Owners of 1/14 radio-controlled excavators wear out or flood their track drives and need a spare that bolts straight on. A maker of metal model parts wants to sell one to them and to builders of complete machines. The product is a track drive: electric motor, reduction and track sprocket in one unit, the same for left and right.

The machine weighs up to 30 kg, works outdoors in sand and wet soil, and turns on the spot by skidding. Owners have hex keys but don't solder, so a motor must be exchangeable with its plug on.

The maker is a small turning and gear-cutting shop. Forming tools pay only above 5,000 pieces a year, and its smallest reamer is 2 mm.

| Need | Target or limit |
|---|---|
| Volume | 1,000 a year |
| Held track pull | 147 N at 30 mm radius, at 0.1 m/s or more |
| Peak torque at the sprocket | 7.8 N m for seconds (260 N pull) |
| Blow across the sprocket | 600 N, plus about 3 N m of tilt in a skid turn |
| Supply | 11.1 V, 6.5 A (72 W), from a three-phase controller without sensor inputs; MR30 plug |
| Room from the frame's outer face | 35 mm outboard, 18 mm inboard |
| Mass | 350 g |
| Sealing | no sand or splash water in gears or motor |
| Cost to make | €150 |

Fixed interfaces:
- Frame: 32 H8 bore; ten M2 screws on a 36 mm circle, reaching 2 to 4 mm past the outer face; a 6.5 mm slot for the lead in the bore's edge, midway between two screws.
- Track: 21 teeth, 9 mm a tooth, 65 mm over tips, 56 mm across roots, seats of 2.8 mm radius; link windows 9 mm wide.

**Design reasoning**

**What the track asks of the motor**

The held pull is 147 N × 0.03 m = 4.4 N m. A turn lays 21 × 9 = 189 mm of track, so 0.1 m/s needs 32 rpm. The peak is 7.8 N m. The frame's bore limits the motor to something inside 32 mm, and 18 mm of depth limits its length.

The housing's wall must also carry the screws that hold it to the rest of the unit. A 23 mm outrunner with 0.8 mm of air round it leaves a 3.7 mm wall, enough for 1.8 mm screw holes. A 28 mm motor would leave 1.2 mm, less than the hole itself. I take an 1808 outrunner with 1,000 rpm/V and 0.62 ohm. It gives 60 N mm at 6.5 A.

**Reduction and bearings in 35 mm**

| Choice | Taken | Alternative | Why it loses |
|---|---|---|---|
| Ratio | four planetary stages of 4:1, 256:1 in all | three stages of 4:1, 64:1 | 7,800 / 64 = 122 N mm even without losses; the motor gives 60 |
| Ratio a stage | 15-tooth sun in a 45-tooth ring | three stages of 6:1, 216:1 in all | the sun gets 45 / 5 = 9 teeth and a root of about 3.5 mm, which leaves under 0.3 mm of steel round a 3 mm shaft; with 10 teeth three evenly spaced planets don't fit, as (45 + 10) / 3 isn't whole |
| Main bearings | round the ring gear | two 4 mm bearings beside the gears | 31 + 8 = 39 mm outboard, over the 35 allowed |

One fixed ring serves all four stages and carries the bearings on its outside. Gears and bearings thus share the same length. With about 75% efficiency, still to be measured, the peak asks 7.8 / (256 × 0.75) = 0.041 N m of the motor.

Pinion, suns and planets all have 15 teeth of module 0.5, shifted 0.3, so one hob cuts every external gear that isn't pressed. The first three stages have 3 mm faces. The last, with four times the torque of the third, has 6 mm.

**From the last planets to the track**

Each of the last three pins carries 7.8 / (3 × 0.0078) = 333 N. On a 3 mm pin with a 3 mm lever that is 1,000 / 2.65 = 380 MPa in bending. A 2 mm pin would see 1,270 MPa. The lighter stages keep thin pins, which lose less to friction. They are 2.02 mm, because the smallest reamer makes a 2 mm hole and the pin must press.

The first three carriers have no bearings; their planets centre them. The last carrier is a three-lobed steel plate in a matching pocket in the drum's end wall. It stands 0.5 mm proud of the wall, so the planets never run on aluminium.

Two dogs in the sprocket engage notches in the drum's flange and take 7.8 / (2 × 0.022) = 177 N each. Without them the torque would rest on the clamp of twelve M1.6 screws in clearance holes.

**Holding the wheel straight**

Four 30 × 37 × 4 bearings sit side by side, the first centred in the sprocket's plane. I estimate 690 N on it from the blow and the peak pull together, and 800 N with a skid turn as well, against a static rating of 950 N.

The outer rings are pressed 0.02 mm into the aluminium drum. That press is gone at 0.02 / (37 × 11.5 × 10⁻⁶) = 47 K of warming. A shim, picked in 0.05 mm steps, therefore traps the rings between the drum's shoulder and a split ring. A nut clamps the inner rings on the hub.

**Sand, water and the lead**

A greased felt ring under the split ring runs on the hub, ahead of the bearings' own seals. The motor housing has no vents, so its heat leaves through the wall and the track frame. A steel plate separates gears from motor; the rotor's 4.5 mm boss passes through its middle, with 0.2 mm of gap all round.

The lead belongs to the fixed side and never twists. Its slot in the housing is open to the rim, so a motor goes in with its plug on. A rubber strip then shuts the slot. A dowel clocks the housing so that the lead meets the frame's slot.

**Materials and processes at 1,000 a year**

| Piece | Material | Process and what it asks |
|---|---|---|
| Ring gear hub | 42CrMo4 | turned, broached, ground; teeth open at both ends |
| Drum, motor housing | aluminium 6061-T6 | turned, milled, anodised |
| Sprocket | C45 | turned, teeth and dogs milled |
| Narrow planets | sintered steel | pressed, sized, hardened, oiled; flats at the chamfers |
| Wide planets, suns | 16MnCr5 | hobbed, case-hardened |
| Pinion | 42CrMo4 | hobbed; its load is too small to need hardening |
| Carriers | 42CrMo4 | turned or milled, pin holes reamed, toothed holes broached |
| Bearing nut; thrust pad | C45; phosphor bronze | turned |
| Split ring | stainless 304 | laser-cut, tapped |
| Plate, washers, shim | spring steel | laser-cut |
| Felt ring; slot cover | felt; EPDM | laser-cut; die-cut |

Nine narrow planets a unit make 9,000 a year, above the 5,000 where a forming tool pays. The 3,000 wide ones stay hobbed. Drum and housing hold about 14 cm³; in steel they would add some 70 g and break the mass limit. Motor, lead and plug, bearings, pins and screws are bought.

**Assembly and service**

The drum stands mouth up and takes the output carrier, thrust pad and shim. Felt, bearings, nut and split ring go on the hub, which is pressed in by the split ring so that the force passes only through the outer rings. The sprocket slides over the drum; four screws from the rear and eight from the front close the joint.

Planets and carriers drop in from the motor's side. Up to two washers there set 0.1 to 0.3 mm of end float. The motor, in its housing with plate and pinion, closes the stack with six screws.

For service those six screws release the motor in its housing, and the gears follow on the same side. Three countersunk M2 screws hold the motor in the housing. They take a 1.3 mm hex key, since a cross recess would ask owners for another driver. The pinion can't pass the plate, so a spare motor is sold with both fitted. The rubber strip must be peeled off and a new one glued in.

**Check against the brief**

| Target | Verdict |
|---|---|
| 147 N at 0.1 m/s | speed to be tested: with the winding hot, at about 0.84 ohm, (11.1 − 2.7 × 0.84) V gives 8,800 rpm, 34.5 at the sprocket, 0.109 m/s, on the unmeasured 75%; if slow, the winding needs more rpm/V; its heat, estimated at 110 °C of 155, to be tested |
| 7.8 N m peak | to be tested; the motor needs 41 of its 60 N mm if the efficiency holds |
| 600 N and skid turn | to be tested; estimated 800 of 950 N on the first bearing |
| 11.1 V, 6.5 A, MR30 | plug met; currents to be tested, estimated at 2.7 A held and 4.5 A at peak |
| 35 mm outboard, 18 inboard | met: 31.0 and 15.9 mm |
| 350 g | about 300 g estimated; to be weighed |
| Sealing | to be tested; the joint of housing, plate and hub has no gasket or sealant yet and needs one |
| Motor change without soldering | met, with plate and pinion on the spare; hex keys of 1.5 mm for the housing and 1.3 mm for the motor undo all nine screws |
| Frame and track interfaces | met: 31.96 mm pilot, ten M2 threads 4.1 mm deep on 36 mm, 5.4 mm sleeve midway between two; 21 teeth, 65 mm over tips, 56 mm across roots, 2.8 mm seats, 8 mm wide; the holes mirror about the lead, so one unit fits left and right |
| 1,000 a year | tooling met: the only forming tool makes 9,000 pieces; the shop's hours a unit to be worked out |
| €150 | not costed, to be priced before release; served by the sintered planets, one hob, one ring for four stages and a bought motor with its lead on |

Weak spots still open:
- There is no clutch. In a jam the current limit still lets through 0.060 × 256 × 0.75 = 11.5 N m, so the controller must hold 6.5 A and cut off within 2 s. The maker has yet to confirm that it does.
- There is no brake. On a slope, gear friction and shorted windings, if the controller offers them, slow the machine's creep but may not stop it. I must ask the maker whether it has to stand on slopes; if so, a brake must be added.
- The two grease plugs reach only the last stage. The others keep their first filling until the gears come out.
- Wear life isn't shown. No hardening is specified for the C45 sprocket; a run in wet sand must show whether it needs it, and how long the grease lasts.
- The motor screws' hex sockets are shallow, 0.7 mm, and strip sooner than a cross recess. Cap screws have deeper ones, but their 2 mm heads would take the whole 2 mm of the housing's floor. If the sockets strip in a trial with thread locker on, a weaker locker must be chosen.

design.py (build123d, millimetres) builds the pieces and their assembly, and ends with product, the parts list, where each made piece names the folder of its shop programs. Its other words: bodies: what moves as one, the first standing still; joins: how the copies of a body hold; joints: a tree, each at 0 in the pose drawn; couples: gears, screws, belts and cables; cables: drawn only; order: each copy with the way it comes from, and how far; show: about six seconds of the product at work; stands: false if it is held, hung or bolted down; mounted: what a wall, door or bench holds; planet: wheels on a carrier; part_of: the larger machine; carries: the load of its use; yearly: how many are made in a year; spec: the ratings, loads, sizes and flows of such a product; drives: what moves each axis; tools: tool points with their payload. Part 1 of 2:

FILE: design.py
"""Track drive of a 1/14 model excavator: brushless outrunner, four planetary stages in a fixed ring (256:1), 21-tooth sprocket."""

import math

from build123d import *


# ---- Sprocket; its middle plane is station 0 on the axis, and stations count outboard
TEETH, TIP_D, ROOT_D = 21, 65, 56
SPROCKET_W, TIP_W = 8, 5.6
SEAT_R, FLANK_ANGLE, TIP_R = 2.8, 30, 0.5  # seat for the track link's bush, half angle of the gap, tip corners
TOOTH_PHASE = 2  # first tooth, from the split in the ring
DISH_D, DISH_DEPTH = 52, 1.6
RIM_BLEND = 4  # radius from the rim into the teeth's taper
RECESS_D, RECESS_DEPTH = 49.2, 4
BOLT_CIRCLE = 44
BOLT_ANGLES = [15 + 30 * k for k in range(12)]
REAR_BOLTS = [a for a in BOLT_ANGLES if a % 180 in (15, 165)]
FRONT_BOLTS = [a for a in BOLT_ANGLES if a not in REAR_BOLTS]
DOG_ANGLES, DOG_W, DOG_H, DOG_FILLET, DOG_PLAY = (90, 270), 4, 1.7, 1.5, 0.08  # dogs in the recess take the torque from the drum's flange

# ---- Screws: thread, pitch, tap drill, clearance hole
M1_6, M1_6_PITCH, M1_6_CORE, M1_6_CLEAR = 1.6, 0.35, 1.25, 1.8
M2, M2_PITCH, M2_CORE, M2_CLEAR = 2, 0.4, 1.6, 2.2
CAP_HEADS = {M1_6: (3, 1.5), M2: (3.8, 1.5)}  # ISO 4762: head diameter, key
FLANGE_SCREW_L, CAP_SCREW_L, PORT_SCREW_L, MOTOR_SCREW_L = 6, 18, 3, 5
SUNK_HEAD_D, SUNK_KEY, SUNK_KEY_DEPTH = 4, 1.3, 0.7  # countersunk M2 with a hex socket

# ---- Edges and fits
EDGE, LEAD_IN = 0.2, 0.3
PILOT_PLAY, PRESS = 0.04, 0.02  # on the diameter; the press is R7 on a ground pin or shaft

# ---- Main bearings 6706-2RS, side by side from the sprocket's plane to the last planets, and their nut
# C0 is 950 N each. The first takes 520 N of a 600 N blow, 690 N with the peak pull on top, and 800 N with a skid turn's 3.1 N m as well.
BEARINGS, BEARING_ID, BEARING_OD, BEARING_W = 4, 30, 37, 4
INNER_LAND_D, OUTER_LAND_D, SEAL_SINK = 32.2, 35.2, 0.3
DRUM_FIT, HUB_FIT = 0.02, 0.01  # N7 in the turning drum, pressed cold; g5 on the fixed hub
BEARING_SPAN = BEARINGS * BEARING_W
SHIM_D, SHIM_BORE, SHIM_T = 36.6, 34.8, 0.2  # picked in steps of 0.05, so that the drum's shoulder and the split ring hold the outer rings within 0.05
DRUM_SEAT = BEARING_SPAN + SHIM_T
NUT_D, NUT_W, NUT_PITCH = 34, 3, 0.5  # a ring nut, M30 x 0.5, with four turns engaged
NUT_TRAVEL = 0.8  # free way past its place as drawn, since each bearing may be 0.12 narrow
NUT_SLOTS, NUT_SLOT_W, NUT_SLOT_DEPTH = 4, 3, 1

# ---- Split ring; its halves turn with the drum, keep the bearings in it, and close on a greased felt that runs on the hub
RING_D, RING_T, SPLIT_GAP = 48.8, 2, 0.5
RING_BORE = OUTER_LAND_D
FELT_SQUEEZE, FELT_STEP_D = 0.3, 33.4  # on each diameter, 17% in all; a step on the hub keeps the felt under the slits

# ---- Drum; from the back of its flange
DRUM_D, DRUM_L, DRUM_CHAMFER = 39, 24.5, 1.5
FLANGE_D, FLANGE_T = 49, RECESS_DEPTH - RING_T
DRUM_DEPTH, POCKET_FLOOR = 19.5, 23.2
NOTCH_CIRCLE, NOTCH_W, NOTCH_DEPTH = 36, 3.2, 1.5
PORT_R, PORT_ANGLES, PORT_D, PORT_DEPTH = 13.6, (0, -90), 4.6, 2

# ---- Gearing: sun 15, planets 15, fixed ring 45, four times 4:1
MODULE, PRESSURE_ANGLE, BACKLASH = 0.5, 20, 0.03
SUN_TEETH = PLANET_TEETH = 15
RING_TEETH = SUN_TEETH + 2 * PLANET_TEETH
SHIFT, RING_SHIFT = 0.3, 1.0
GEAR_TIP_D = MODULE * (SUN_TEETH + 2 + 2 * SHIFT)
GEAR_ROOT_D = MODULE * (SUN_TEETH - 2.5 + 2 * SHIFT)
RING_TIP_D = MODULE * (RING_TEETH - 2 + 2 * RING_SHIFT)
RING_ROOT_D = 24.65
ORBIT_R, PLANETS = 7.8, 3  # centre distance of the shifted teeth
NARROW_FACE, WIDE_FACE = 3, 6
FACES = (NARROW_FACE, NARROW_FACE, NARROW_FACE, WIDE_FACE)  # planet widths, from the motor outward
STAGE_RATIO = 1 + RING_TEETH // SUN_TEETH
SHORT_PIN_HOLE = 2  # the smallest reamer, so the short pins are oversize by the press
SHORT_PIN_D, SHORT_PIN_L, LONG_PIN_D, LONG_PIN_L = SHORT_PIN_HOLE + PRESS, 5, 3, 10  # each ends 0.2 short of its planet's face; thin pins in the first three stages lose less
NARROW_PLAY, WIDE_PLAY = 0.1, 0.04  # on their pins: the narrow planets are sized and then hardened, the wide ones ground
SINTER_SINK, SINTER_LAND, SINTER_RAMP = 0.15, 0.15, 0.25  # a pressed planet's chamfers end in a flat, which spares the punch a feather edge
CARRIER_D, CARRIER_T = 21.6, 2.2
SPLINE_D, SPLINE_BORE, SPLINE_PLAY, SPLINE_PRESS = 7.8, 6.8, 0.02, 0.03  # the sun's own teeth, topped, key it in the carrier
SUN_SHORT = 0.1  # a sun ends short of the next carrier
PINION_W = 2.8  # clear of the first carrier, wherever the motor's length puts it
WASHER_D, WASHER_BORE, WASHER_T = CARRIER_D, 9.4, 0.2
PLATE_D, PLATE_HOLE, PLATE_T, PLATE_GAP = 31.9, 2.1, 0.8, 0.2  # the gap is to the rotor's boss and to the pinion's back
OUTPUT_T, LOBE_R, LOBE_ANGLE = 4.2, 3.3, -45  # the lobes pass through the ring's teeth
PAD_D, PAD_L = 5, OUTPUT_T + SUN_SHORT
END_FLOAT = 0.2  # of the whole stack; none, one or two washers on the first planets keep it at 0.1 to 0.3

# ---- Hub with the ring gear; from the face that bolts to the track frame
# Track frame: 10 x M2 of class 12.9 on 36, screwed in 2 to 4 deep, round a pilot bore of 32 H8. The lead leaves through the pilot, so the bore is slotted
# 6.5 wide, midway between two holes (1.2 of web to each): out through the frame's edge, or to radius 22 if the lead is bent back and fed in plug first.
SHOULDER_D, SHOULDER_T, LABYRINTH = 40, 4.1, 0.4
FRAME_CIRCLE, FRAME_HOLES, FRAME_PHASE = 36, 10, 18
HOUSING_D = 32
SEAT_START = SHOULDER_T + LABYRINTH + RING_T
HUB_L = SEAT_START + BEARING_SPAN + NUT_W  # the ring's teeth cover the last planets
UNDERCUT_D, UNDERCUT_W = 29.6, 0.8  # run-out for the grinding wheel
RELIEF_D, RELIEF_START, RELIEF_W = 29.2, SEAT_START + BEARING_SPAN - NUT_TRAVEL, 1.5
CAP_CIRCLE, CAP_SCREWS, CAP_PHASE = 28, 6, 30
CAP_TAP_DEPTH, CAP_DRILL_DEPTH = 2.5, 3.1
DOWEL_AT, DOWEL_GRIP, DOWEL_CORE, DOWEL_SOCKET = (-CAP_CIRCLE / 2, 0), 3, 1.8, 2  # a short pin clocks plate and housing, so that the lead meets the frame's slot

# ---- Motor housing, one cup with its cap; from its rear face
BOSS_D, BOSS_H = 24, 2.7
REAR_TO_FRAME, LEAD_FLAT = 15.9, 15.4  # the flat is on the lead's side, from the axis
MOTOR_CIRCLE, MOTOR_SCREWS, MOTOR_PHASE, SINK_D = 14.4, 3, 60, 4.4
SLOT_W, LEAD_H, LEAD_Z, SLOT_FLARE = 5, 2.5, 5.2, 0.6  # the lead's slot is open to the rim, and takes a motor with its sleeve and plug on
HOUSING_BORE, HOUSING_FLOOR, MOTOR_FLOOR = 24.6, LEAD_Z - LEAD_H / 2, 2
COVER_W, COVER_T, COVER_Z, COVER_CORNER, COVER_SQUEEZE = 8, 2, LEAD_Z + LEAD_H / 2, 0.5, 0.3  # a rubber strip on two ledges shuts the slot and presses on the sleeve

# ---- Outrunner 1808, nine slots and twelve poles, with a closed bell; from its base
BASE_D, BASE_T, TUBE_D, TUBE_L = 19, 3, 8, 13.2
STATOR_D, STATOR_Z, STATOR_H = 18, 4.8, 8
SLOTS, YOKE_D, POLE_W, SHOE_T = 9, 10.2, 1.6, 0.7
COIL_R, COIL_L, COIL_T = 5.2, 2.8, 0.9
LUG_R, LUG_W, LUG_Z = 10.3, 5.4, 2.1
BELL_D, BELL_WALL, BELL_Z, BELL_TOP = 23, 1.2, 4.5, 15.4
BELL_LID, BELL_CHAMFER, BELL_BOSS_D = 1.2, 0.6, 4.5
PLATE_BORE = BELL_BOSS_D + 2 * PLATE_GAP
POLES, MAGNET_W, AIR_GAP = 12, 4, 0.25
SHAFT_D, SHAFT_Z, KNURL_GROOVES, KNURL_W = 3, 0.4, 12, 0.3
MOTOR_BEARING_D, MOTOR_BEARING_LAND, MOTOR_BEARING_W = 6, 4.2, 2.5  # MR63
MOTOR_BEARING_Z = (1.2, TUBE_L - MOTOR_BEARING_W)

# ---- Lead and Amass MR30 plug
WIRE_D = 1.3
SLEEVE_R, SLEEVE_L, SLEEVE_END = 12.5, 17, (4.9, 2.4)
SLEEVE_SQUEEZE = 0.4  # in the slot, which it seals and where it takes the pull off the lead
PLUG_W, PLUG_H, PLUG_L, PLUG_R, PLUG_WALL = 11.6, 5.2, 9.5, 2.4, 0.6
PLUG_GROOVE, PLUG_GROOVE_DEPTH, PLUG_KEY = (0.6, 1.3), 0.4, (1, 1.4)
PHASES, PLUG_PITCH, CONTACT_D = 3, 3.5, 2
SHROUD_L, SHROUD_END, SHROUD_EDGE = 7, (11, 4.6), 0.4
SHROUD_MOUTH, SHROUD_WEB = (9.6, 3, 1.2), 0.7
GRIP_AT, GRIP_GROOVE = (1.4, 2.6, 3.8), (0.6, 6, 0.6)
CUP_L, HOOD_DEPTH = 3, 6.5  # the contacts' solder cups, and the hood round their pins

# ---- Stations on the axis
RING_AT = -SPROCKET_W / 2
DRUM_AT = RING_AT + RING_T
HUB_AT = DRUM_AT - SEAT_START
HOUSING_AT = HUB_AT - REAR_TO_FRAME
MOTOR_AT = HOUSING_AT + MOTOR_FLOOR
# The gears stack from the drum's pocket toward the motor.
GAP = END_FLOAT / (2 * len(FACES))
CARRIER_AT = [DRUM_AT + POCKET_FLOOR - OUTPUT_T - sum(face + 2 * GAP + WASHER_T + CARRIER_T for face in FACES[n + 1:]) for n in range(len(FACES))]
STACK_AT = CARRIER_AT[0] - FACES[0] - 2 * GAP - WASHER_T
PLATE_AT = STACK_AT - PLATE_T
SOCKET_DEPTH, HOUSING_L = STACK_AT - HUB_AT, PLATE_AT - HOUSING_AT
BELL_BOSS_TOP = STACK_AT + PLATE_GAP - MOTOR_AT
COVER_L = HOUSING_L - COVER_Z + COVER_SQUEEZE

TILT, WHEEL_ANGLE, LEAD_ANGLE = 41, 3.5, -26
AXIS_HEIGHT = TIP_D / 2 * math.cos(math.radians(TILT)) + TIP_W / 2 * math.sin(math.radians(TILT))
PLUG_AT, PLUG_HEADING, PLUG_DIP, PLUG_ROLL = (99.5, 11.2, 5.9), 29, 16, -14
# The lead between sleeve and plug: place, heading, rise, twist of the three wires from upright, and their pitch
ROUTE = [((40, 1.8, 2.5), -10, 0, 0, WIRE_D), ((54, 0.8, 3.2), 0, 6, 25, WIRE_D), ((70, 2.4, 5), 11, 8, 55, WIRE_D), ((81, 5, 6.5), 15, 6, 85, 1.8)]
POSE = Location((0, 0, AXIS_HEIGHT), (90 - TILT, 0, 0))
FIXED = POSE * Rot(0, 0, LEAD_ANGLE)
WHEEL = POSE * Rot(0, 0, WHEEL_ANGLE)
PLUG = Pos(PLUG_AT) * Rot(0, 0, PLUG_HEADING) * Rot(0, PLUG_DIP, 0) * Rot(PLUG_ROLL, 0, 0)
FLIP = Rot(180, 0, 0)
# Each carrier has turned four times as far in the ring as the next one.
CARRIER_ANGLE = [(WHEEL_ANGLE + LOBE_ANGLE - LEAD_ANGLE) * STAGE_RATIO**n for n in (3, 2, 1, 0)]
CARRIERS = [FIXED * Pos(0, 0, z) * Rot(0, 0, a) for z, a in zip(CARRIER_AT, CARRIER_ANGLE)]
STATOR = FIXED * Pos(0, 0, MOTOR_AT)
ROTOR = STATOR * Rot(0, 0, CARRIER_ANGLE[0] * STAGE_RATIO)
PLANET_SPIN = -RING_TEETH / PLANET_TEETH  # on its pin, for each turn of its carrier
UP, FROM_EDGE = (Align.CENTER, Align.CENTER, Align.MIN), (Align.CENTER, Align.MIN)


def polar(r, angle):
    return (r * math.cos(math.radians(angle)), r * math.sin(math.radians(angle)))


def spaced(count, phase=0):
    return [phase + 360 * k / count for k in range(count)]


def on_circle(d, angles, z=0):
    return [(*polar(d / 2, a), z) for a in angles]


def half_section(*corners):
    """A turned piece's half section through (diameter, z) corners."""
    with BuildSketch(Plane.XZ) as section:
        Polygon(*[(d / 2, z) for d, z in corners], align=None)
    return section.sketch


def ring_section(bore, d, width, inner=0, outer=0):
    """The half section of a ring or disc with chamfers in the bore and outside."""
    outside = [(d - 2 * outer, 0), (d, outer), (d, width - outer), (d - 2 * outer, width)] if outer else [(d, 0), (d, width)]
    inside = [(bore + 2 * inner, width), (bore, width - inner), (bore, inner), (bore + 2 * inner, 0)] if inner else [(bore, width), (bore, 0)]
    return half_section(*outside, *inside)


def flank(teeth, shift, thinning, inner_d, outer_d, steps=4):
    """An involute flank as (radius, degrees from the tooth's middle), outward."""
    alpha = math.radians(PRESSURE_ANGLE)
    base = MODULE * teeth / 2 * math.cos(alpha)
    half = (math.pi / 2 + 2 * shift * math.tan(alpha) - thinning / MODULE) / teeth + math.tan(alpha) - alpha
    first, last = (math.sqrt(max((d / 2 / base) ** 2 - 1, 0)) for d in (inner_d, outer_d))
    rolls = [first + (last - first) * k / steps for k in range(steps + 1)]
    return [(base * math.hypot(1, t), math.degrees(half - t + math.atan(t))) for t in rolls]


GEAR_FLANK = (SUN_TEETH, SHIFT, BACKLASH, GEAR_ROOT_D, GEAR_TIP_D)
RING_FLANK = (RING_TEETH, RING_SHIFT, -BACKLASH, RING_TIP_D, RING_ROOT_D)
SPLINE_FLANK = (SUN_TEETH, SHIFT, BACKLASH - SPLINE_PLAY, SPLINE_BORE, SPLINE_D)


def toothed(teeth, shift, thinning, inner_d, outer_d):
    """The outline of a gear, or of the hole in an internal one, with a tooth on +x."""
    side, pitch = flank(teeth, shift, thinning, inner_d, outer_d), 360 / teeth
    with BuildSketch() as outline:
        with BuildLine():
            for a in spaced(teeth):
                rising, falling = ([polar(r, a + hand * off) for r, off in side] for hand in (-1, 1))
                Spline(rising)
                ThreePointArc(rising[-1], polar(outer_d / 2, a), falling[-1])
                Spline(falling[::-1])
                ThreePointArc(falling[0], polar(inner_d / 2, a + pitch / 2), polar(side[0][0], a + pitch - side[0][1]))
        make_face()
    return outline.sketch


def sprocket_outline():
    """Teeth with straight flanks and round seats, as seen along the axis."""
    with BuildSketch() as gap:
        seat = ROOT_D / 2 + SEAT_R
        touch = Vector(seat, 0) + Vector(polar(SEAT_R, 90 + FLANK_ANGLE))
        mouth = touch + Vector(polar(2 * SEAT_R, FLANK_ANGLE))
        with BuildLine():
            ThreePointArc(touch, (ROOT_D / 2, 0), (touch.X, -touch.Y))
            Polyline((touch.X, -touch.Y), (mouth.X, -mouth.Y), mouth, touch)
        make_face()
    with BuildSketch() as outline:
        Circle(TIP_D / 2)
        with PolarLocations(0, TEETH, TOOTH_PHASE + 180 / TEETH):
            add(gap.sketch, mode=Mode.SUBTRACT)
        fillet([v for v in outline.vertices() if math.hypot(v.X, v.Y) > TIP_D / 2 - 0.01], TIP_R)
    return outline.sketch


def lobed(radius):
    """The output carrier's outline: a lobe round each planet pin."""
    with BuildSketch() as outline:
        RegularPolygon(ORBIT_R + 2 * radius, PLANETS)
        fillet(outline.vertices(), radius)
    return outline.sketch


def dogged(d, width):
    """The outline of the drum's flange, and of its seat in the sprocket: a round with a notch for each dog."""
    with BuildSketch() as outline:
        Circle(d / 2)
        with Locations([Rot(0, 0, a) * Pos((BOLT_CIRCLE + DOG_W) / 2, 0) for a in DOG_ANGLES]):
            SlotCenterToCenter(DOG_W, width, mode=Mode.SUBTRACT)
        fillet([v for v in outline.vertices() if abs(v.X) < width and math.hypot(v.X, v.Y) > d / 2 - 0.01], DOG_FILLET)
    return outline.sketch


def corners_at(sketch, d, z):
    """The corners of a half section at a diameter, z to either side of its middle plane."""
    return [v for v in sketch.vertices() if abs(v.X - d / 2) < 0.01 and abs(abs(v.Y) - z) < 0.01]


def make_sprocket():
    half, web = SPROCKET_W / 2, RECESS_DEPTH - SPROCKET_W / 2
    # The turned form: rear recess, teeth that taper from root to tip on both sides, raised rim, dish
    corners = [(DRUM_D, web + LEAD_IN), (DRUM_D + 2 * LEAD_IN, web), (DRUM_D + 2 * LEAD_IN, web - DOG_H), (RECESS_D, web - DOG_H), (RECESS_D, -half), (ROOT_D, -half),
               (2 * TIP_D - ROOT_D, half - TIP_W), (2 * TIP_D - ROOT_D, TIP_W - half), (ROOT_D, half), (DISH_D, half),
               (DISH_D - 2 * DISH_DEPTH, half - DISH_DEPTH), (DRUM_D, half - DISH_DEPTH)]
    with BuildSketch(Plane.XZ) as form:
        Polygon(*[(d / 2, z) for d, z in corners], align=None)
        fillet(corners_at(form, ROOT_D, half), RIM_BLEND)
    with BuildPart() as sprocket:
        extrude(sprocket_outline(), amount=half, both=True)
        revolve(form.sketch, Axis.Z, mode=Mode.INTERSECT)
        extrude(Pos(0, 0, web - DOG_H) * dogged(RECESS_D, DOG_W - DOG_PLAY), amount=DOG_H, mode=Mode.SUBTRACT)
        with Locations(on_circle(BOLT_CIRCLE, FRONT_BOLTS)):
            Hole(M1_6_CLEAR / 2)
        with Locations(on_circle(BOLT_CIRCLE, REAR_BOLTS)):
            Hole(M1_6 / 2)
    return sprocket.part


def make_drum():
    d, seat = DRUM_D - PILOT_PLAY, BEARING_OD - DRUM_FIT
    with BuildPart() as drum:
        revolve(half_section(
            (0, DRUM_DEPTH), (OUTER_LAND_D, DRUM_DEPTH), (OUTER_LAND_D, DRUM_SEAT), (seat, DRUM_SEAT), (seat, LEAD_IN), (seat + 2 * LEAD_IN, 0),
            (FLANGE_D, 0), (FLANGE_D, FLANGE_T - LEAD_IN), (FLANGE_D - 2 * LEAD_IN, FLANGE_T), (d, FLANGE_T),
            (d, DRUM_L - DRUM_CHAMFER), (d - 2 * DRUM_CHAMFER, DRUM_L), (0, DRUM_L)), Axis.Z)
        extrude(dogged(FLANGE_D, DOG_W), amount=DRUM_L, mode=Mode.INTERSECT)
        with BuildSketch(Plane.XY.offset(DRUM_L)):
            with PolarLocations(NOTCH_CIRCLE / 2 + NOTCH_W / 2, len(BOLT_ANGLES), BOLT_ANGLES[0]):
                SlotCenterToCenter(NOTCH_W, NOTCH_W)
        extrude(amount=-NOTCH_DEPTH, mode=Mode.SUBTRACT)
        # The lobed pocket takes the torque from the output carrier
        extrude(Pos(0, 0, DRUM_DEPTH) * Rot(0, 0, LOBE_ANGLE) * lobed(LOBE_R), amount=POCKET_FLOOR - DRUM_DEPTH, mode=Mode.SUBTRACT)
        chamfer(drum.edges(Select.LAST).group_by(Axis.Z)[0], LEAD_IN)
        with Locations(on_circle(2 * PORT_R, PORT_ANGLES, DRUM_L)):
            CounterBoreHole(M2 / 2, PORT_D / 2, PORT_DEPTH, DRUM_L - DRUM_DEPTH)
        with Locations(on_circle(BOLT_CIRCLE, BOLT_ANGLES, FLANGE_T)):
            Hole(M1_6_CLEAR / 2, FLANGE_T)
    return drum.part


def make_split_ring_half():
    with BuildPart() as half:
        with BuildSketch():
            Circle(RING_D / 2)
            Circle(RING_BORE / 2, mode=Mode.SUBTRACT)
            with Locations((0, (SPLIT_GAP + RING_D) / 2)):
                Rectangle(2 * RING_D, RING_D, mode=Mode.INTERSECT)
        extrude(amount=RING_T)
        with Locations(on_circle(BOLT_CIRCLE, [a for a in FRONT_BOLTS if a < 180])):
            Hole(M1_6 / 2)
        with Locations(on_circle(BOLT_CIRCLE, [a for a in REAR_BOLTS if a < 180])):
            Hole(M1_6_CLEAR / 2)
    return half.part


def make_felt_ring():
    with BuildPart() as felt:
        revolve(ring_section(INNER_LAND_D - FELT_SQUEEZE, RING_BORE + FELT_SQUEEZE, RING_T), Axis.Z)
    return felt.part


def make_ring_gear_hub():
    seat = BEARING_ID - HUB_FIT
    with BuildPart() as hub:
        revolve(half_section(
            (0, SOCKET_DEPTH + 2 * LEAD_IN), (RING_TIP_D - 2 * LEAD_IN, SOCKET_DEPTH + 2 * LEAD_IN), (RING_TIP_D + 2 * LEAD_IN, SOCKET_DEPTH),
            (HOUSING_D, SOCKET_DEPTH), (HOUSING_D, LEAD_IN), (HOUSING_D + 2 * LEAD_IN, 0), (SHOULDER_D - 2 * EDGE, 0), (SHOULDER_D, EDGE),
            (SHOULDER_D, SHOULDER_T), (FELT_STEP_D, SHOULDER_T), (FELT_STEP_D, SHOULDER_T + LABYRINTH), (INNER_LAND_D, SHOULDER_T + LABYRINTH),
            (INNER_LAND_D, SEAT_START - EDGE), (INNER_LAND_D - 2 * EDGE, SEAT_START),
            (UNDERCUT_D, SEAT_START), (UNDERCUT_D, SEAT_START + UNDERCUT_W), (seat, SEAT_START + UNDERCUT_W), (seat, RELIEF_START),
            (RELIEF_D, RELIEF_START), (RELIEF_D, RELIEF_START + RELIEF_W), (BEARING_ID, RELIEF_START + RELIEF_W),
            (BEARING_ID, HUB_L - LEAD_IN), (BEARING_ID - 2 * LEAD_IN, HUB_L), (0, HUB_L)), Axis.Z)
        extrude(toothed(*RING_FLANK), amount=HUB_L, mode=Mode.SUBTRACT)
        with Locations(on_circle(FRAME_CIRCLE, spaced(FRAME_HOLES, FRAME_PHASE), SHOULDER_T)):
            Hole(M2 / 2, SHOULDER_T)
        with Locations(on_circle(CAP_CIRCLE, spaced(CAP_SCREWS, CAP_PHASE), SOCKET_DEPTH)):
            Cylinder(M1_6 / 2, CAP_TAP_DEPTH, align=UP, mode=Mode.SUBTRACT)
            Cylinder(M1_6_CORE / 2, CAP_DRILL_DEPTH, align=UP, mode=Mode.SUBTRACT)
        with Locations((*DOWEL_AT, SOCKET_DEPTH)):
            Cylinder(PLATE_HOLE / 2, DOWEL_SOCKET, align=UP, mode=Mode.SUBTRACT)
    return hub.part


def make_motor_housing():
    d = HOUSING_D - PILOT_PLAY
    with BuildPart() as housing:
        revolve(half_section(
            (0, 0), (BOSS_D - 2 * EDGE, 0), (BOSS_D, EDGE), (BOSS_D, BOSS_H), (d - 2 * EDGE, BOSS_H), (d, BOSS_H + EDGE),
            (d, HOUSING_L - LEAD_IN), (d - 2 * LEAD_IN, HOUSING_L), (HOUSING_BORE + 2 * LEAD_IN, HOUSING_L), (HOUSING_BORE, HOUSING_L - LEAD_IN), (HOUSING_BORE, HOUSING_FLOOR),
            (BASE_D + 2 * LEAD_IN, HOUSING_FLOOR), (BASE_D, HOUSING_FLOOR - LEAD_IN), (BASE_D, MOTOR_FLOOR), (0, MOTOR_FLOOR)), Axis.Z)
        with Locations(on_circle(CAP_CIRCLE, spaced(CAP_SCREWS, CAP_PHASE))):
            Hole(M1_6_CLEAR / 2)
        with Locations([Pos(p) * FLIP for p in on_circle(MOTOR_CIRCLE, spaced(MOTOR_SCREWS, MOTOR_PHASE))]):
            CounterSinkHole(M2_CLEAR / 2, SINK_D / 2, MOTOR_FLOOR, 90)
        with Locations((*DOWEL_AT, HOUSING_L)):
            CounterBoreHole(DOWEL_CORE / 2, SHORT_PIN_HOLE / 2, DOWEL_GRIP, DOWEL_GRIP + 1)
        split(bisect_by=Plane.YZ.offset(LEAD_FLAT), keep=Keep.BOTTOM)
        with BuildSketch(Plane.YZ.offset(LEAD_FLAT)):  # the lead's slot, with a flared mouth
            with Locations((0, HOUSING_FLOOR)):
                RectangleRounded(SLOT_W, HOUSING_L, LEAD_H / 2, align=FROM_EDGE)
            with Locations((0, HOUSING_L)):
                Trapezoid(SLOT_W + 2 * SLOT_FLARE, SLOT_FLARE, 45, rotation=180, align=FROM_EDGE)
        extrude(amount=LUG_R - LEAD_FLAT, mode=Mode.SUBTRACT)
        with BuildSketch(Plane.YZ.offset(LEAD_FLAT)):  # the cover's seat
            with Locations((0, COVER_Z)):
                RectangleRounded(COVER_W, HOUSING_L, LEAD_H / 2, align=FROM_EDGE)
        extrude(amount=-COVER_T, mode=Mode.SUBTRACT)
    return housing.part


def make_slot_cover():
    with BuildPart() as cover:
        with BuildSketch() as outline:
            Rectangle(COVER_W + COVER_SQUEEZE, COVER_L, align=FROM_EDGE)
            fillet(outline.vertices().group_by(Axis.Y)[0], LEAD_H / 2)
            fillet(outline.vertices().group_by(Axis.Y)[-1], COVER_CORNER)
        extrude(amount=COVER_T)
    return cover.part


def make_wear_plate():
    # Shuts the gear room off from the motor. Only the rotor's plain boss passes it, in a gap seal that the pinion's back covers and flings clear
    with BuildPart() as plate:
        with BuildSketch():
            Circle(PLATE_D / 2)
            Circle(PLATE_BORE / 2, mode=Mode.SUBTRACT)
            with PolarLocations(CAP_CIRCLE / 2, CAP_SCREWS, CAP_PHASE):
                Circle(PLATE_HOLE / 2, mode=Mode.SUBTRACT)
            with Locations(DOWEL_AT):
                Circle(PLATE_HOLE / 2, mode=Mode.SUBTRACT)
        extrude(amount=PLATE_T)
    return plate.part


def make_wear_washer():
    with BuildPart() as washer:
        revolve(ring_section(WASHER_BORE, WASHER_D, WASHER_T), Axis.Z)
    return washer.part


def make_pinion():
    with BuildPart() as pinion:
        extrude(toothed(*GEAR_FLANK), amount=PINION_W)
        revolve(ring_section(SHAFT_D - PRESS, GEAR_TIP_D + 2 * EDGE, PINION_W, EDGE, EDGE + LEAD_IN), Axis.Z, mode=Mode.INTERSECT)
    return pinion.part


def sun_length(face):
    return CARRIER_T + WASHER_T + face - SUN_SHORT


def sun(face):
    length, spigot, over = sun_length(face), SPLINE_D + SPLINE_PRESS, GEAR_TIP_D + 2 * EDGE
    with BuildPart() as gear:
        extrude(toothed(*GEAR_FLANK), amount=length)
        revolve(half_section(
            (0, 0), (spigot - 2 * LEAD_IN, 0), (spigot, LEAD_IN), (spigot, CARRIER_T), (over, CARRIER_T),
            (over, length - EDGE - LEAD_IN), (GEAR_TIP_D - 2 * LEAD_IN, length), (0, length)), Axis.Z, mode=Mode.INTERSECT)
    return gear.part


def make_middle_sun():
    return sun(NARROW_FACE)


def make_fourth_sun():
    return sun(WIDE_FACE)


def sintered_planet(bore):
    """The narrow planet round a given bore, as pressed or as sized."""
    mouth, rim = SHORT_PIN_HOLE + 2 * SINTER_LAND, GEAR_TIP_D - 2 * SINTER_LAND
    face = [(bore, SINTER_SINK), (mouth, SINTER_SINK), (mouth + 2 * SINTER_RAMP, 0), (rim - 2 * SINTER_RAMP, 0), (rim, SINTER_SINK), (GEAR_TIP_D + 2 * EDGE, SINTER_SINK)]
    with BuildPart() as gear:
        extrude(toothed(*GEAR_FLANK), amount=NARROW_FACE)
        revolve(half_section(*face, *[(d, NARROW_FACE - z) for d, z in reversed(face)]), Axis.Z, mode=Mode.INTERSECT)
    return gear.part


def make_narrow_planet():
    return sintered_planet(SHORT_PIN_D + NARROW_PLAY)


def make_wide_planet():
    with BuildPart() as gear:
        extrude(toothed(*GEAR_FLANK), amount=WIDE_FACE)
        revolve(ring_section(LONG_PIN_D + WIDE_PLAY, GEAR_TIP_D + 2 * EDGE, WIDE_FACE, EDGE, 2 * EDGE), Axis.Z, mode=Mode.INTERSECT)
    return gear.part


def make_carrier():
    with BuildPart() as carrier:
        revolve(ring_section(0, CARRIER_D, CARRIER_T, outer=EDGE), Axis.Z)
        extrude(toothed(*SPLINE_FLANK), amount=CARRIER_T, mode=Mode.SUBTRACT)
        with Locations((0, 0, CARRIER_T)):
            CounterSinkHole(SPLINE_BORE / 2 - EDGE, SPLINE_D / 2 + EDGE, counter_sink_angle=90)
            with PolarLocations(ORBIT_R, PLANETS):
                CounterSinkHole(SHORT_PIN_HOLE / 2, SHORT_PIN_HOLE / 2 + EDGE, counter_sink_angle=90)
    return carrier.part


def make_output_carrier():
    with BuildPart() as carrier:
        extrude(lobed(LOBE_R - PILOT_PLAY / 2), amount=OUTPUT_T)
        chamfer(carrier.edges().group_by(Axis.Z)[-1], LEAD_IN)
        with Locations((0, 0, OUTPUT_T)):
            CounterSinkHole(PAD_D / 2, PAD_D / 2 + LEAD_IN, counter_sink_angle=90)
            with PolarLocations(ORBIT_R, PLANETS):
                CounterSinkHole((LONG_PIN_D - PRESS) / 2, LONG_PIN_D / 2 + LEAD_IN, counter_sink_angle=90)
    return carrier.part


def make_thrust_pad():
    with BuildPart() as pad:
        revolve(ring_section(0, PAD_D - PILOT_PLAY, PAD_L, outer=LEAD_IN), Axis.Z)
    return pad.part


def make_bearing_shim():
    with BuildPart() as shim:
        revolve(ring_section(SHIM_BORE, SHIM_D, SHIM_T), Axis.Z)
    return shim.part


def make_bearing_nut():
    with BuildPart() as nut:
        revolve(ring_section(BEARING_ID, NUT_D, NUT_W, outer=LEAD_IN), Axis.Z)
        with BuildSketch(Plane.XY.offset(NUT_W)):
            with PolarLocations((BEARING_ID + NUT_D) / 4, NUT_SLOTS):
                Rectangle(NUT_D - BEARING_ID, NUT_SLOT_W)
        extrude(amount=-NUT_SLOT_DEPTH, mode=Mode.SUBTRACT)
    return nut.part


# ---- Bought parts


def make_bearing_inner_ring():
    with BuildPart() as ring:
        revolve(ring_section(BEARING_ID, INNER_LAND_D, BEARING_W, inner=EDGE), Axis.Z)
    return ring.part


def make_bearing_outer_ring():
    with BuildPart() as ring:
        revolve(ring_section(OUTER_LAND_D, BEARING_OD, BEARING_W, outer=EDGE), Axis.Z)
        revolve(Pos(0, 0, SEAL_SINK) * ring_section(INNER_LAND_D + 0.1, OUTER_LAND_D, BEARING_W - 2 * SEAL_SINK), Axis.Z)
    return ring.part


def cap_screw(d, length):
    head, key = CAP_HEADS[d]
    with BuildPart() as screw:
        revolve(half_section((0, -length), (0.76 * d, -length), (d, 0.12 * d - length), (d, 0), (head, 0), (head, 0.9 * d), (head - 0.15 * d, d), (0, d)), Axis.Z)
        with BuildSketch(Plane.XY.offset(d)):
            RegularPolygon(key / 2, 6, major_radius=False)
        extrude(amount=-0.55 * d, mode=Mode.SUBTRACT)
    return screw.part


def make_flange_screw():
    return cap_screw(M1_6, FLANGE_SCREW_L)


def make_housing_screw():
    return cap_screw(M1_6, CAP_SCREW_L)


def make_port_screw():
    return cap_screw(M2, PORT_SCREW_L)


def make_motor_screw():
    cone = (SUNK_HEAD_D - M2) / 2
    with BuildPart() as screw:
        revolve(half_section((0, -MOTOR_SCREW_L), (M2_CORE, -MOTOR_SCREW_L), (M2, EDGE - MOTOR_SCREW_L), (M2, -cone), (SUNK_HEAD_D, 0), (0, 0)), Axis.Z)
        with BuildSketch():
            RegularPolygon(SUNK_KEY / 2, 6, major_radius=False)
        extrude(amount=-SUNK_KEY_DEPTH, mode=Mode.SUBTRACT)
    return screw.part


def dowel(d, length):
    with BuildPart() as pin:
        revolve(ring_section(0, d, length, outer=d / 10), Axis.Z)
    return pin.part


def make_short_pin():
    return dowel(SHORT_PIN_D, SHORT_PIN_L)


def make_long_pin():
    return dowel(LONG_PIN_D, LONG_PIN_L)


def make_motor_stator():
    base, land = BASE_D - PILOT_PLAY, MOTOR_BEARING_D - 1
    lower, upper = MOTOR_BEARING_Z[0] + MOTOR_BEARING_W, MOTOR_BEARING_Z[1]
    with BuildPart() as stator:
        revolve(half_section(
            (MOTOR_BEARING_D, 0), (base - 2 * EDGE, 0), (base, EDGE), (base, BASE_T), (TUBE_D, BASE_T), (TUBE_D, TUBE_L), (MOTOR_BEARING_D, TUBE_L),
            (MOTOR_BEARING_D, upper), (land, upper), (land, lower), (MOTOR_BEARING_D, lower)), Axis.Z)
        with BuildSketch(Plane.XY.offset(STATOR_Z)):  # laminations
            Circle(STATOR_D / 2)
            Circle(STATOR_D / 2 - SHOE_T, mode=Mode.SUBTRACT)
            with PolarLocations(STATOR_D / 2, SLOTS, 180 / SLOTS):
                Rectangle(3 * SHOE_T, POLE_W, mode=Mode.SUBTRACT)
            with PolarLocations((STATOR_D - SHOE_T) / 4, SLOTS):
                Rectangle((STATOR_D - SHOE_T) / 2, POLE_W)
            Circle(YOKE_D / 2)
            Circle(TUBE_D / 2, mode=Mode.SUBTRACT)
        extrude(amount=STATOR_H)
        with Locations(((LUG_R + TUBE_D / 2) / 2, 0, LUG_Z)):  # terminals of the three phases
            Box(LUG_R - TUBE_D / 2, LUG_W, STATOR_Z - COIL_T - LUG_Z, align=UP)
        with Locations(on_circle(MOTOR_CIRCLE, spaced(MOTOR_SCREWS, MOTOR_PHASE), BASE_T)):
            Hole(M2 / 2, BASE_T)
    return stator.part


def make_motor_winding():
    with BuildPart() as winding:
        with BuildSketch(*[Plane(Rot(0, 0, a) * Pos(COIL_R, 0, STATOR_Z + STATOR_H / 2) * Plane.YZ.location) for a in spaced(SLOTS)]):  # a coil on each tooth
            RectangleRounded(POLE_W + 2 * COIL_T, STATOR_H + 2 * COIL_T, COIL_T)
            Rectangle(POLE_W, STATOR_H, mode=Mode.SUBTRACT)
        extrude(amount=COIL_L)
        with BuildSketch(Plane.XY.offset(STATOR_Z - COIL_T)):  # jumpers between the coils, lying on the terminals
            Circle(YOKE_D / 2 + COIL_T)
            Circle(YOKE_D / 2, mode=Mode.SUBTRACT)
        extrude(amount=COIL_T)
    return winding.part


def make_motor_rotor():
    bore, lid = BELL_D - 2 * BELL_WALL, BELL_TOP - BELL_LID
    with BuildPart() as rotor:
        revolve(half_section(
            (0, SHAFT_Z), (MOTOR_BEARING_LAND, SHAFT_Z), (MOTOR_BEARING_LAND, MOTOR_BEARING_Z[0]), (SHAFT_D, MOTOR_BEARING_Z[0]),  # shaft with its clip
            (SHAFT_D, TUBE_L), (MOTOR_BEARING_LAND, TUBE_L), (MOTOR_BEARING_LAND, lid), (bore, lid), (bore, BELL_Z), (BELL_D, BELL_Z),
            (BELL_D, BELL_TOP - BELL_CHAMFER), (BELL_D - 2 * BELL_CHAMFER, BELL_TOP), (BELL_BOSS_D, BELL_TOP), (BELL_BOSS_D, BELL_BOSS_TOP), (0, BELL_BOSS_TOP)), Axis.Z)
        with BuildSketch(Plane.XY.offset(BELL_BOSS_TOP)):  # the shaft's end, with a straight knurl for the pinion
            Circle(SHAFT_D / 2)
            with PolarLocations(SHAFT_D / 2, KNURL_GROOVES):
                RegularPolygon(KNURL_W / 2, 4, mode=Mode.SUBTRACT)
        extrude(amount=PINION_W)
        with BuildSketch(Plane.XY.offset(STATOR_Z)):  # magnets
            with PolarLocations(bore / 2, POLES):
                Rectangle(bore - STATOR_D, MAGNET_W)
            Circle((bore + BELL_WALL) / 2, mode=Mode.INTERSECT)
            Circle(STATOR_D / 2 + AIR_GAP, mode=Mode.SUBTRACT)
        extrude(amount=STATOR_H)
    return rotor.part


def make_motor_bearing():
    with BuildPart() as bearing:
        revolve(ring_section(SHAFT_D + PILOT_PLAY, MOTOR_BEARING_D, MOTOR_BEARING_W, outer=EDGE), Axis.Z)
    return bearing.part


def make_sleeve():
    root = (SLOT_W + SLEEVE_SQUEEZE, LEAD_H + SLEEVE_SQUEEZE)
    with BuildPart() as sleeve:
        for x, size in ((0, root), (SLEEVE_L / 2, root), (SLEEVE_L, SLEEVE_END)):
            with BuildSketch(Plane.YZ.offset(x)):
                SlotOverall(*size)
        loft(ruled=True)
        with BuildSketch(Plane.YZ):
            SlotOverall(PHASES * WIRE_D + 0.1, WIRE_D + 0.1)
        extrude(amount=SLEEVE_L, mode=Mode.SUBTRACT)
    return sleeve.part


def make_plug_body():
    with BuildPart() as body:
        for start, end, under in ((0, PLUG_GROOVE[0], 0), (*PLUG_GROOVE, PLUG_GROOVE_DEPTH), (PLUG_GROOVE[1], PLUG_L, 0)):  # collar, groove, hood
            with BuildSketch(Plane.YZ.offset(start)):
                RectangleRounded(PLUG_W - 2 * under, PLUG_H - 2 * under, PLUG_R - under)
            extrude(amount=end - start)
        with BuildSketch(Plane.YZ.offset(PLUG_L)):
            RectangleRounded(PLUG_W - 2 * PLUG_WALL, PLUG_H - 2 * PLUG_WALL, PLUG_R - PLUG_WALL)
            with Locations((PLUG_PITCH / 2, PLUG_H / 2 - PLUG_WALL)):  # key, so that it mates one way only
                Rectangle(*PLUG_KEY, mode=Mode.SUBTRACT)
        extrude(amount=-HOOD_DEPTH, mode=Mode.SUBTRACT)
        with BuildSketch(Plane.YZ):
            with GridLocations(PLUG_PITCH, 0, PHASES, 1):
                Circle(CONTACT_D / 2)
        extrude(amount=PLUG_L, mode=Mode.SUBTRACT)
    return body.part


def make_plug_shroud():
    with BuildPart() as shroud:
        for x, size in ((0, (PLUG_W, PLUG_H)), (-SHROUD_L, SHROUD_END)):
            with BuildSketch(Plane.YZ.offset(x)):
                RectangleRounded(*size, PLUG_R * size[1] / PLUG_H)
        loft()
        fillet(shroud.edges().group_by(Axis.X)[0], SHROUD_EDGE)
        with BuildSketch(Plane.YZ):
            RectangleRounded(*SHROUD_MOUTH)
            with GridLocations(PLUG_PITCH, 0, PHASES - 1, 1):
                Rectangle(SHROUD_WEB, PLUG_H, mode=Mode.SUBTRACT)
        extrude(amount=-SHROUD_L, mode=Mode.SUBTRACT)
        with Locations([(-x, 0, side * PLUG_H / 2) for x in GRIP_AT for side in (1, -1)]):  # finger grip
            Box(*GRIP_GROOVE, mode=Mode.SUBTRACT)
    return shroud.part


def make_plug_contact():
    with BuildPart() as contact:
        with BuildSketch(Plane.YZ.offset(-CUP_L)):
            Circle(CONTACT_D / 2)
        extrude(amount=CUP_L + PLUG_L - 1)
        fillet(contact.edges().sort_by(Axis.X)[-1], CONTACT_D / 3)
    return contact.part


def pin_places(stage, length):
    """A carrier's pins, flush with its outer face."""
    top = OUTPUT_T if stage == len(FACES) - 1 else CARRIER_T
    return [CARRIERS[stage] * Pos(p) for p in on_circle(2 * ORBIT_R, spaced(PLANETS), top - length)]


def planet_places(stage):
    spin = Rot(0, 0, PLANET_SPIN * CARRIER_ANGLE[stage])
    return [CARRIERS[stage] * Rot(0, 0, a) * Pos(ORBIT_R, 0, -GAP - FACES[stage]) * spin for a in spaced(PLANETS)]

if __name__ == "__main__":
    inner_ring, outer_ring, ring_half = make_bearing_inner_ring(), make_bearing_outer_ring(), make_split_ring_half()
    carrier, washer, motor_bearing, contact = make_carrier(), make_wear_washer(), make_motor_bearing(), make_plug_contact()
    narrow_planet, wide_planet, middle_sun = make_narrow_planet(), make_wide_planet(), make_middle_sun()
    short_pin, long_pin = make_short_pin(), make_long_pin()
    flange_screw, housing_screw, port_screw, motor_screw = make_flange_screw(), make_housing_screw(), make_port_screw(), make_motor_screw()
    bearing_stations = [DRUM_AT + k * BEARING_W for k in range(BEARINGS)]
    assembly = Compound(children=[
        FIXED * Pos(0, 0, HUB_AT) * make_ring_gear_hub(),  # Ring gear hub-1
        FIXED * Pos(0, 0, PLATE_AT) * make_wear_plate(),  # Wear plate-1
        FIXED * Pos(0, 0, HOUSING_AT) * make_motor_housing(),  # Motor housing-1
        FIXED * Pos(LEAD_FLAT - COVER_T, 0, HOUSING_AT + COVER_Z) * Plane.YZ.location * make_slot_cover(),  # Slot cover-1
        *[FIXED * Pos(p) * FLIP * housing_screw for p in on_circle(CAP_CIRCLE, spaced(CAP_SCREWS, CAP_PHASE), HOUSING_AT + BOSS_H)],  # Housing screw
        *[FIXED * Pos(p) * FLIP * motor_screw for p in on_circle(MOTOR_CIRCLE, spaced(MOTOR_SCREWS, MOTOR_PHASE), HOUSING_AT + (SINK_D - SUNK_HEAD_D) / 2)],  # Motor screw
        STATOR * make_motor_stator(),  # Motor stator-1
        STATOR * make_motor_winding(),  # Motor winding-1
        *[STATOR * Pos(0, 0, z) * motor_bearing for z in MOTOR_BEARING_Z],  # Motor bearing
        ROTOR * make_motor_rotor(),  # Motor rotor-1
        ROTOR * Pos(0, 0, BELL_BOSS_TOP) * make_pinion(),  # Pinion-1
        *[place * carrier for place in CARRIERS[:-1]],  # Carrier
        *[place * Pos(0, 0, CARRIER_T) * washer for place in CARRIERS[:-1]],  # Wear washer
        FIXED * Pos(0, 0, STACK_AT) * washer,  # Wear washer-4
        *[place * middle_sun for place in CARRIERS[:2]],  # Middle sun
        CARRIERS[2] * make_fourth_sun(),  # Fourth sun-1
        *[place * short_pin for stage in range(3) for place in pin_places(stage, SHORT_PIN_L)],  # Short pin
        FIXED * Pos(*DOWEL_AT, PLATE_AT - DOWEL_GRIP) * short_pin,  # Short pin-10
        *[place * long_pin for place in pin_places(3, LONG_PIN_L)],  # Long pin
        *[place * narrow_planet for stage in range(3) for place in planet_places(stage)],  # Narrow planet
        *[place * wide_planet for place in planet_places(3)],  # Wide planet
        CARRIERS[3] * make_output_carrier(),  # Output carrier-1
        CARRIERS[3] * Pos(0, 0, OUTPUT_T - PAD_L) * make_thrust_pad(),  # Thrust pad-1
        *[FIXED * Pos(0, 0, z) * inner_ring for z in bearing_stations],  # Bearing inner ring
        *[WHEEL * Pos(0, 0, z) * outer_ring for z in bearing_stations],  # Bearing outer ring
        WHEEL * Pos(0, 0, RING_AT) * make_felt_ring(),  # Felt ring-1
        FIXED * Pos(0, 0, DRUM_AT + BEARING_SPAN) * make_bearing_nut(),  # Bearing nut-1
        WHEEL * Pos(0, 0, DRUM_AT + BEARING_SPAN) * make_bearing_shim(),  # Bearing shim-1
        WHEEL * Pos(0, 0, DRUM_AT) * make_drum(),  # Drum-1
        WHEEL * make_sprocket(),  # Sprocket-1
        *[WHEEL * Pos(0, 0, RING_AT) * Rot(0, 0, a) * ring_half for a in spaced(2)],  # Split ring half
        *[WHEEL * Pos(p) * flange_screw for p in on_circle(BOLT_CIRCLE, FRONT_BOLTS, SPROCKET_W / 2 - DISH_DEPTH)],  # Flange screw
        *[WHEEL * Pos(p) * FLIP * flange_screw for p in on_circle(BOLT_CIRCLE, REAR_BOLTS, RING_AT)],  # Flange screw
        *[WHEEL * Pos(p) * port_screw for p in on_circle(2 * PORT_R, PORT_ANGLES, DRUM_AT + DRUM_L - PORT_DEPTH)],  # Port screw
        FIXED * Pos(SLEEVE_R, 0, HOUSING_AT + LEAD_Z) * make_sleeve(),  # Sleeve-1
        PLUG * make_plug_body(),  # Plug body-1
        PLUG * make_plug_shroud(),  # Plug shroud-1
        *[PLUG * Pos(0, k * PLUG_PITCH, 0) * contact for k in (1, 0, -1)],  # Plug contact
    ])


def point(place, *xyz):
    return list((place * Pos(*xyz)).position)


def way(place, *xyz):
    return list((place * Pos(*xyz)).position - place.position)


def copies(name, first, last=None):
    """Copies 1 to first of a piece, or first to last."""
    return [f"{name}-{k}" for k in (range(first, last + 1) if last else range(1, first + 1))]


def thread(male, d, pitch, at, start, end):
    return {"male": male, "d": d, "pitch": pitch, "from": [*at[:2], start], "to": [*at[:2], end]}


def made(folder, material, finish, **more):
    return {"folder": folder, "material": material, "finish": finish, **more}


def put(names, side, travel=40):
    return {"put": names, "from": side, "travel": travel}


OUTBOARD, INBOARD = way(POSE, 0, 0, 1), way(POSE, 0, 0, -1)
STAGE_PLANETS = [*[copies("Narrow planet", first, first + 2) for first in (1, 4, 7)], copies("Wide planet", 3)]
STAGE_PINS = [*[copies("Short pin", first, first + 2) for first in (1, 4, 7)], copies("Long pin", 3)]
STAGE_SUNS = ["Pinion-1", *copies("Middle sun", 2), "Fourth sun-1"]
STAGE_CARRIERS = [*copies("Carrier", 3), "Output carrier-1"]
# From the motor to the sprocket: stage n takes its sun from shaft n and gives its carrier to shaft n + 1.
SHAFTS = ["rotor", "carrier 1", "carrier 2", "carrier 3", "sprocket"]
EACH_PLANET = [(n, k, f"planet {n + 1}{'abc'[k]}") for n in range(len(FACES)) for k in range(PLANETS)]
MOTOR_PARTS = ["Motor stator-1", "Motor winding-1", *copies("Motor bearing", 2), "Motor rotor-1"]
GEAR_STEEL, PINION_STEEL = "case-hardening steel 16MnCr5", "alloy steel 42CrMo4"  # the pinion's teeth bear 4 N, the last sun's 170 N
MOTOR = "brushless outrunner motor 1808, 1000 rpm/V, 11.1 V, 6.5 A, 60 N mm"  # ordered with this winding (class F), N42SH magnets, a knurled shaft, a three-hole base, and its lead and plug on
BEARING = "ball bearing 6706-2RS 30x37x4"
MR30 = "Amass MR30-M three-pole plug 15 A"
PEAK_TORQUE, PITCH_R = 7.8, 30  # N m, and the radius at which the track pulls
PITCH_POINT, HOST_KG = point(WHEEL, *polar(PITCH_R, TOOTH_PHASE), 0), 30


def lead(k, colour):
    """One phase wire, from the motor's terminal through the sleeve to its contact in the plug."""
    z, out, along = HOUSING_AT + LEAD_Z, way(FIXED, 1, 0, 0), way(PLUG, 1, 0, 0)
    start = [["frame", point(FIXED, r, -k * WIRE_D, z), out] for r in (LUG_R, SLEEVE_R + SLEEVE_L)]
    end = [["frame", point(PLUG, x, k * PLUG_PITCH, 0), along] for x in (-SHROUD_L, -CUP_L)]
    places = [(Pos(at) * Rot(0, 0, heading) * Rot(0, -rise, 0) * Rot(twist, 0, 0), pitch) for at, heading, rise, twist, pitch in ROUTE]
    between = [["frame", point(place, 0, 0, -k * pitch), way(place, 1, 0, 0)] for place, pitch in places]
    return {"d": WIRE_D, "finish": colour, "through": [*start, *between, *end]}


product = {
    "name": "Track drive for a 1/14 RC excavator",
    "yearly": 1000,
    "part_of": "1/14 radio-controlled excavator",
    "stands": False,
    "mounted": ["Ring gear hub-1"],
    "pieces": {
        "Sprocket": made("sprocket", "steel C45", "#505259 blackened steel", threads=[thread(False, M1_6, M1_6_PITCH, p, 0, SPROCKET_W / 2 - DISH_DEPTH) for p in on_circle(BOLT_CIRCLE, REAR_BOLTS)]),
        "Drum": made("drum", "aluminium 6061-T6", "#505259 anodised aluminium"),
        "Split ring half": made("split_ring_half", "stainless steel 304", "stainless steel"),
        "Ring gear hub": made("ring_gear_hub", "alloy steel 42CrMo4", "#2b2c2f blackened steel", threads=[thread(True, BEARING_ID, NUT_PITCH, (0, 0), RELIEF_START + RELIEF_W, HUB_L)]),
        "Motor housing": made("motor_housing", "aluminium 6061-T6", "#2b2c2f anodised aluminium"),
        "Wear plate": made("wear_plate", "spring steel", "steel"),
        "Wear washer": made("wear_washer", "spring steel", "steel"),
        "Felt ring": made("felt_ring", "felt", "grey felt"),
        "Slot cover": made("slot_cover", "rubber EPDM", "black rubber"),
        "Pinion": made("pinion", PINION_STEEL, "steel"),
        "Middle sun": made("middle_sun", GEAR_STEEL, "steel"),
        "Fourth sun": made("fourth_sun", GEAR_STEEL, "steel"),
        "Narrow planet": made("narrow_planet", "sintered steel", "steel"),  # 9000 a year; hardened and soaked in oil, so that each is its own bush
        "Wide planet": made("wide_planet", GEAR_STEEL, "steel"),
        "Carrier": made("carrier", "alloy steel 42CrMo4", "steel"),
        "Output carrier": made("output_carrier", "alloy steel 42CrMo4", "steel"),
        "Thrust pad": made("thrust_pad", "phosphor bronze", "bronze"),
        "Bearing nut": made("bearing_nut", "steel C45", "steel", threads=[thread(False, BEARING_ID, NUT_PITCH, (0, 0), 0, NUT_W)]),
        "Bearing shim": made("bearing_shim", "spring steel", "steel"),
        "Bearing inner ring": {"bought": BEARING, "material": "bearing steel 100Cr6", "finish": "steel", "grams": 3},
        "Bearing outer ring": {"bought": BEARING, "material": "bearing steel 100Cr6", "finish": "steel", "grams": 5},
        "Short pin": {"bought": f"hardened and ground oversize dowel pin {SHORT_PIN_D:g}x{SHORT_PIN_L}", "material": "bearing steel 100Cr6", "finish": "steel"},
        "Long pin": {"bought": f"hardened dowel pin ISO 8734 {LONG_PIN_D}x{LONG_PIN_L}", "material": "bearing steel 100Cr6", "finish": "steel"},
        "Flange screw": {"bought": f"ISO4762 M1.6x{FLANGE_SCREW_L}", "finish": "stainless steel"},
        "Housing screw": {"bought": f"ISO4762 M1.6x{CAP_SCREW_L}", "finish": "blackened steel"},  # a trade length, one step past the standard's table
        "Port screw": {"bought": f"ISO4762 M2x{PORT_SCREW_L}", "finish": "#46484d blackened steel"},
        "Motor screw": {"bought": f"countersunk hex socket screw M2x{MOTOR_SCREW_L}", "material": "bolt steel 23MnB4", "finish": "blackened steel",
                        "threads": [thread(True, M2, M2_PITCH, (0, 0), (M2 - SUNK_HEAD_D) / 2, -MOTOR_SCREW_L)]},
        "Motor stator": {"bought": MOTOR, "material": "electrical steel M270-35A", "finish": "steel", "grams": 9,  # its base and tube are aluminium
                         "threads": [thread(False, M2, M2_PITCH, p, 0, BASE_T) for p in on_circle(MOTOR_CIRCLE, spaced(MOTOR_SCREWS, MOTOR_PHASE))]},
        "Motor winding": {"bought": MOTOR, "material": "copper", "finish": "copper", "grams": 4.2},
        "Motor bearing": {"bought": MOTOR, "material": "bearing steel 100Cr6", "finish": "steel", "grams": 0.3},
        "Motor rotor": {"bought": MOTOR, "material": "steel C45", "finish": "blackened steel", "grams": 10.5},  # with an aluminium lid and neodymium magnets
        "Sleeve": {"bought": "heat-shrink sleeve 6 mm, glue-lined", "material": "rubber", "finish": "black rubber", "grams": 0.2},
        "Plug body": {"bought": MR30, "material": "PA6", "finish": "#f2c230 plastic", "grams": 0.5},
        "Plug shroud": {"bought": MR30, "material": "PA6", "finish": "#63666d plastic", "grams": 0.3},
        "Plug contact": {"bought": MR30, "material": "brass C360", "finish": "gold", "grams": 0.25},
    },
    # Washers and pad lie loose and captive, and are listed with the piece that they lie on
    "bodies": {
        "frame": ["Ring gear hub-1"],
        "sprocket": ["Sprocket-1", "Drum-1", "Output carrier-1", "Thrust pad-1", "Felt ring-1", "Bearing shim-1", *STAGE_PINS[-1], *copies("Bearing outer ring", BEARINGS),
                     *copies("Split ring half", 2), *copies("Flange screw", len(BOLT_ANGLES)), *copies("Port screw", 2)],
        "rotor": ["Motor rotor-1", "Pinion-1"],
        **{SHAFTS[n + 1]: [STAGE_CARRIERS[n], STAGE_SUNS[n + 1], f"Wear washer-{n + 1}", *STAGE_PINS[n]] for n in range(3)},
        **{name: [STAGE_PLANETS[n][k]] for n, k, name in EACH_PLANET},
    },
    "joins": [
        ["Pinion-1", "Motor rotor-1", "press"],
        ["Sleeve-1", "Motor housing-1", "press"],
        ["Slot cover-1", "Motor housing-1", "glue"],
        ["Short pin-10", "Motor housing-1", "press"],
        *[[sun_copy, carrier_copy, "press"] for sun_copy, carrier_copy in zip(STAGE_SUNS[1:], STAGE_CARRIERS)],
        *[[STAGE_PINS[n][k], STAGE_CARRIERS[n], "press"] for n, k, _ in EACH_PLANET],
        *[[ring, "Drum-1", "press"] for ring in copies("Bearing outer ring", BEARINGS)],
    ],
    # The first three carriers have no bearing: they float, centred by their planets
    "joints": [
        *[{"name": shaft, "type": "hinge", "on": "frame", "moves": shaft, "at": point(POSE, 0, 0, z), "axis": OUTBOARD}
          for shaft, z in reversed(list(zip(SHAFTS, [MOTOR_AT + TUBE_L / 2, *CARRIER_AT[:-1], DRUM_AT + BEARING_SPAN / 2])))],
        *[{"name": name, "type": "hinge", "on": SHAFTS[n + 1], "moves": name, "at": point(planet_places(n)[k], 0, 0, FACES[n] / 2), "axis": OUTBOARD} for n, k, name in EACH_PLANET],
    ],
    "couples": [
        *[{"follows": name, "drive": SHAFTS[n + 1], "ratio": PLANET_SPIN, "between": [STAGE_PLANETS[n][k], "Ring gear hub-1"], "planet": True} for n, k, name in reversed(EACH_PLANET)],
        *[{"follows": SHAFTS[n], "drive": SHAFTS[n + 1], "ratio": STAGE_RATIO, "between": [STAGE_SUNS[n], STAGE_PLANETS[n][0]], "planet": True} for n in reversed(range(len(FACES)))],
    ],
    # 1000 rpm/V gives 0.0095 N m/A; the winding has 0.62 ohm. Through 256:1 at 75%: 43 rpm unloaded, 4.6 N m at 2.7 A and 37 rpm, 7.8 N m at 4.5 A and 33 rpm, for seconds only.
    # The payload asks 4.4 N m. At rated torque the unit loses 14 W (winding 6 hot, iron 2, gears 6), to the air and the track frame: the winding reaches about 110 C of its 155.
    "drives": [{"joint": "sprocket", "by": ["Motor stator-1", "Motor rotor-1"], "rated": 4.6, "peak": PEAK_TORQUE, "speed": 220, "brake": False}],
    "tools": [{"on": "Sprocket-1", "at": PITCH_POINT, "payload_kg": HOST_KG / 2}],
    # Supply: one rail, 11.1 V and 6.5 A, from the excavator's fused three-cell pack through its sensorless speed controller, which stops at neutral and on signal loss.
    # Like others of its kind the drive has no clutch or heat sensor: the controller must hold the phases to 6.5 A, and cut off within 2 s of a stall (9 K in the winding).
    # That current gives 60 N mm, enough for the peak with the gears run dry. Greased, a jammed track then sees 11.5 N m: ring flanks 1060 MPa of 1230, last pins 560 MPa in bending.
    # Motor: phases U, V and W by the yellow, red and black wires (22 AWG thin-wall, 7 A) from the MR30 plug (15 A). The unit has no brake, encoder, sensor or board.
    "cables": [lead(1, "#e8d23a rubber"), lead(0, "#d8283c rubber"), lead(-1, "black rubber")],
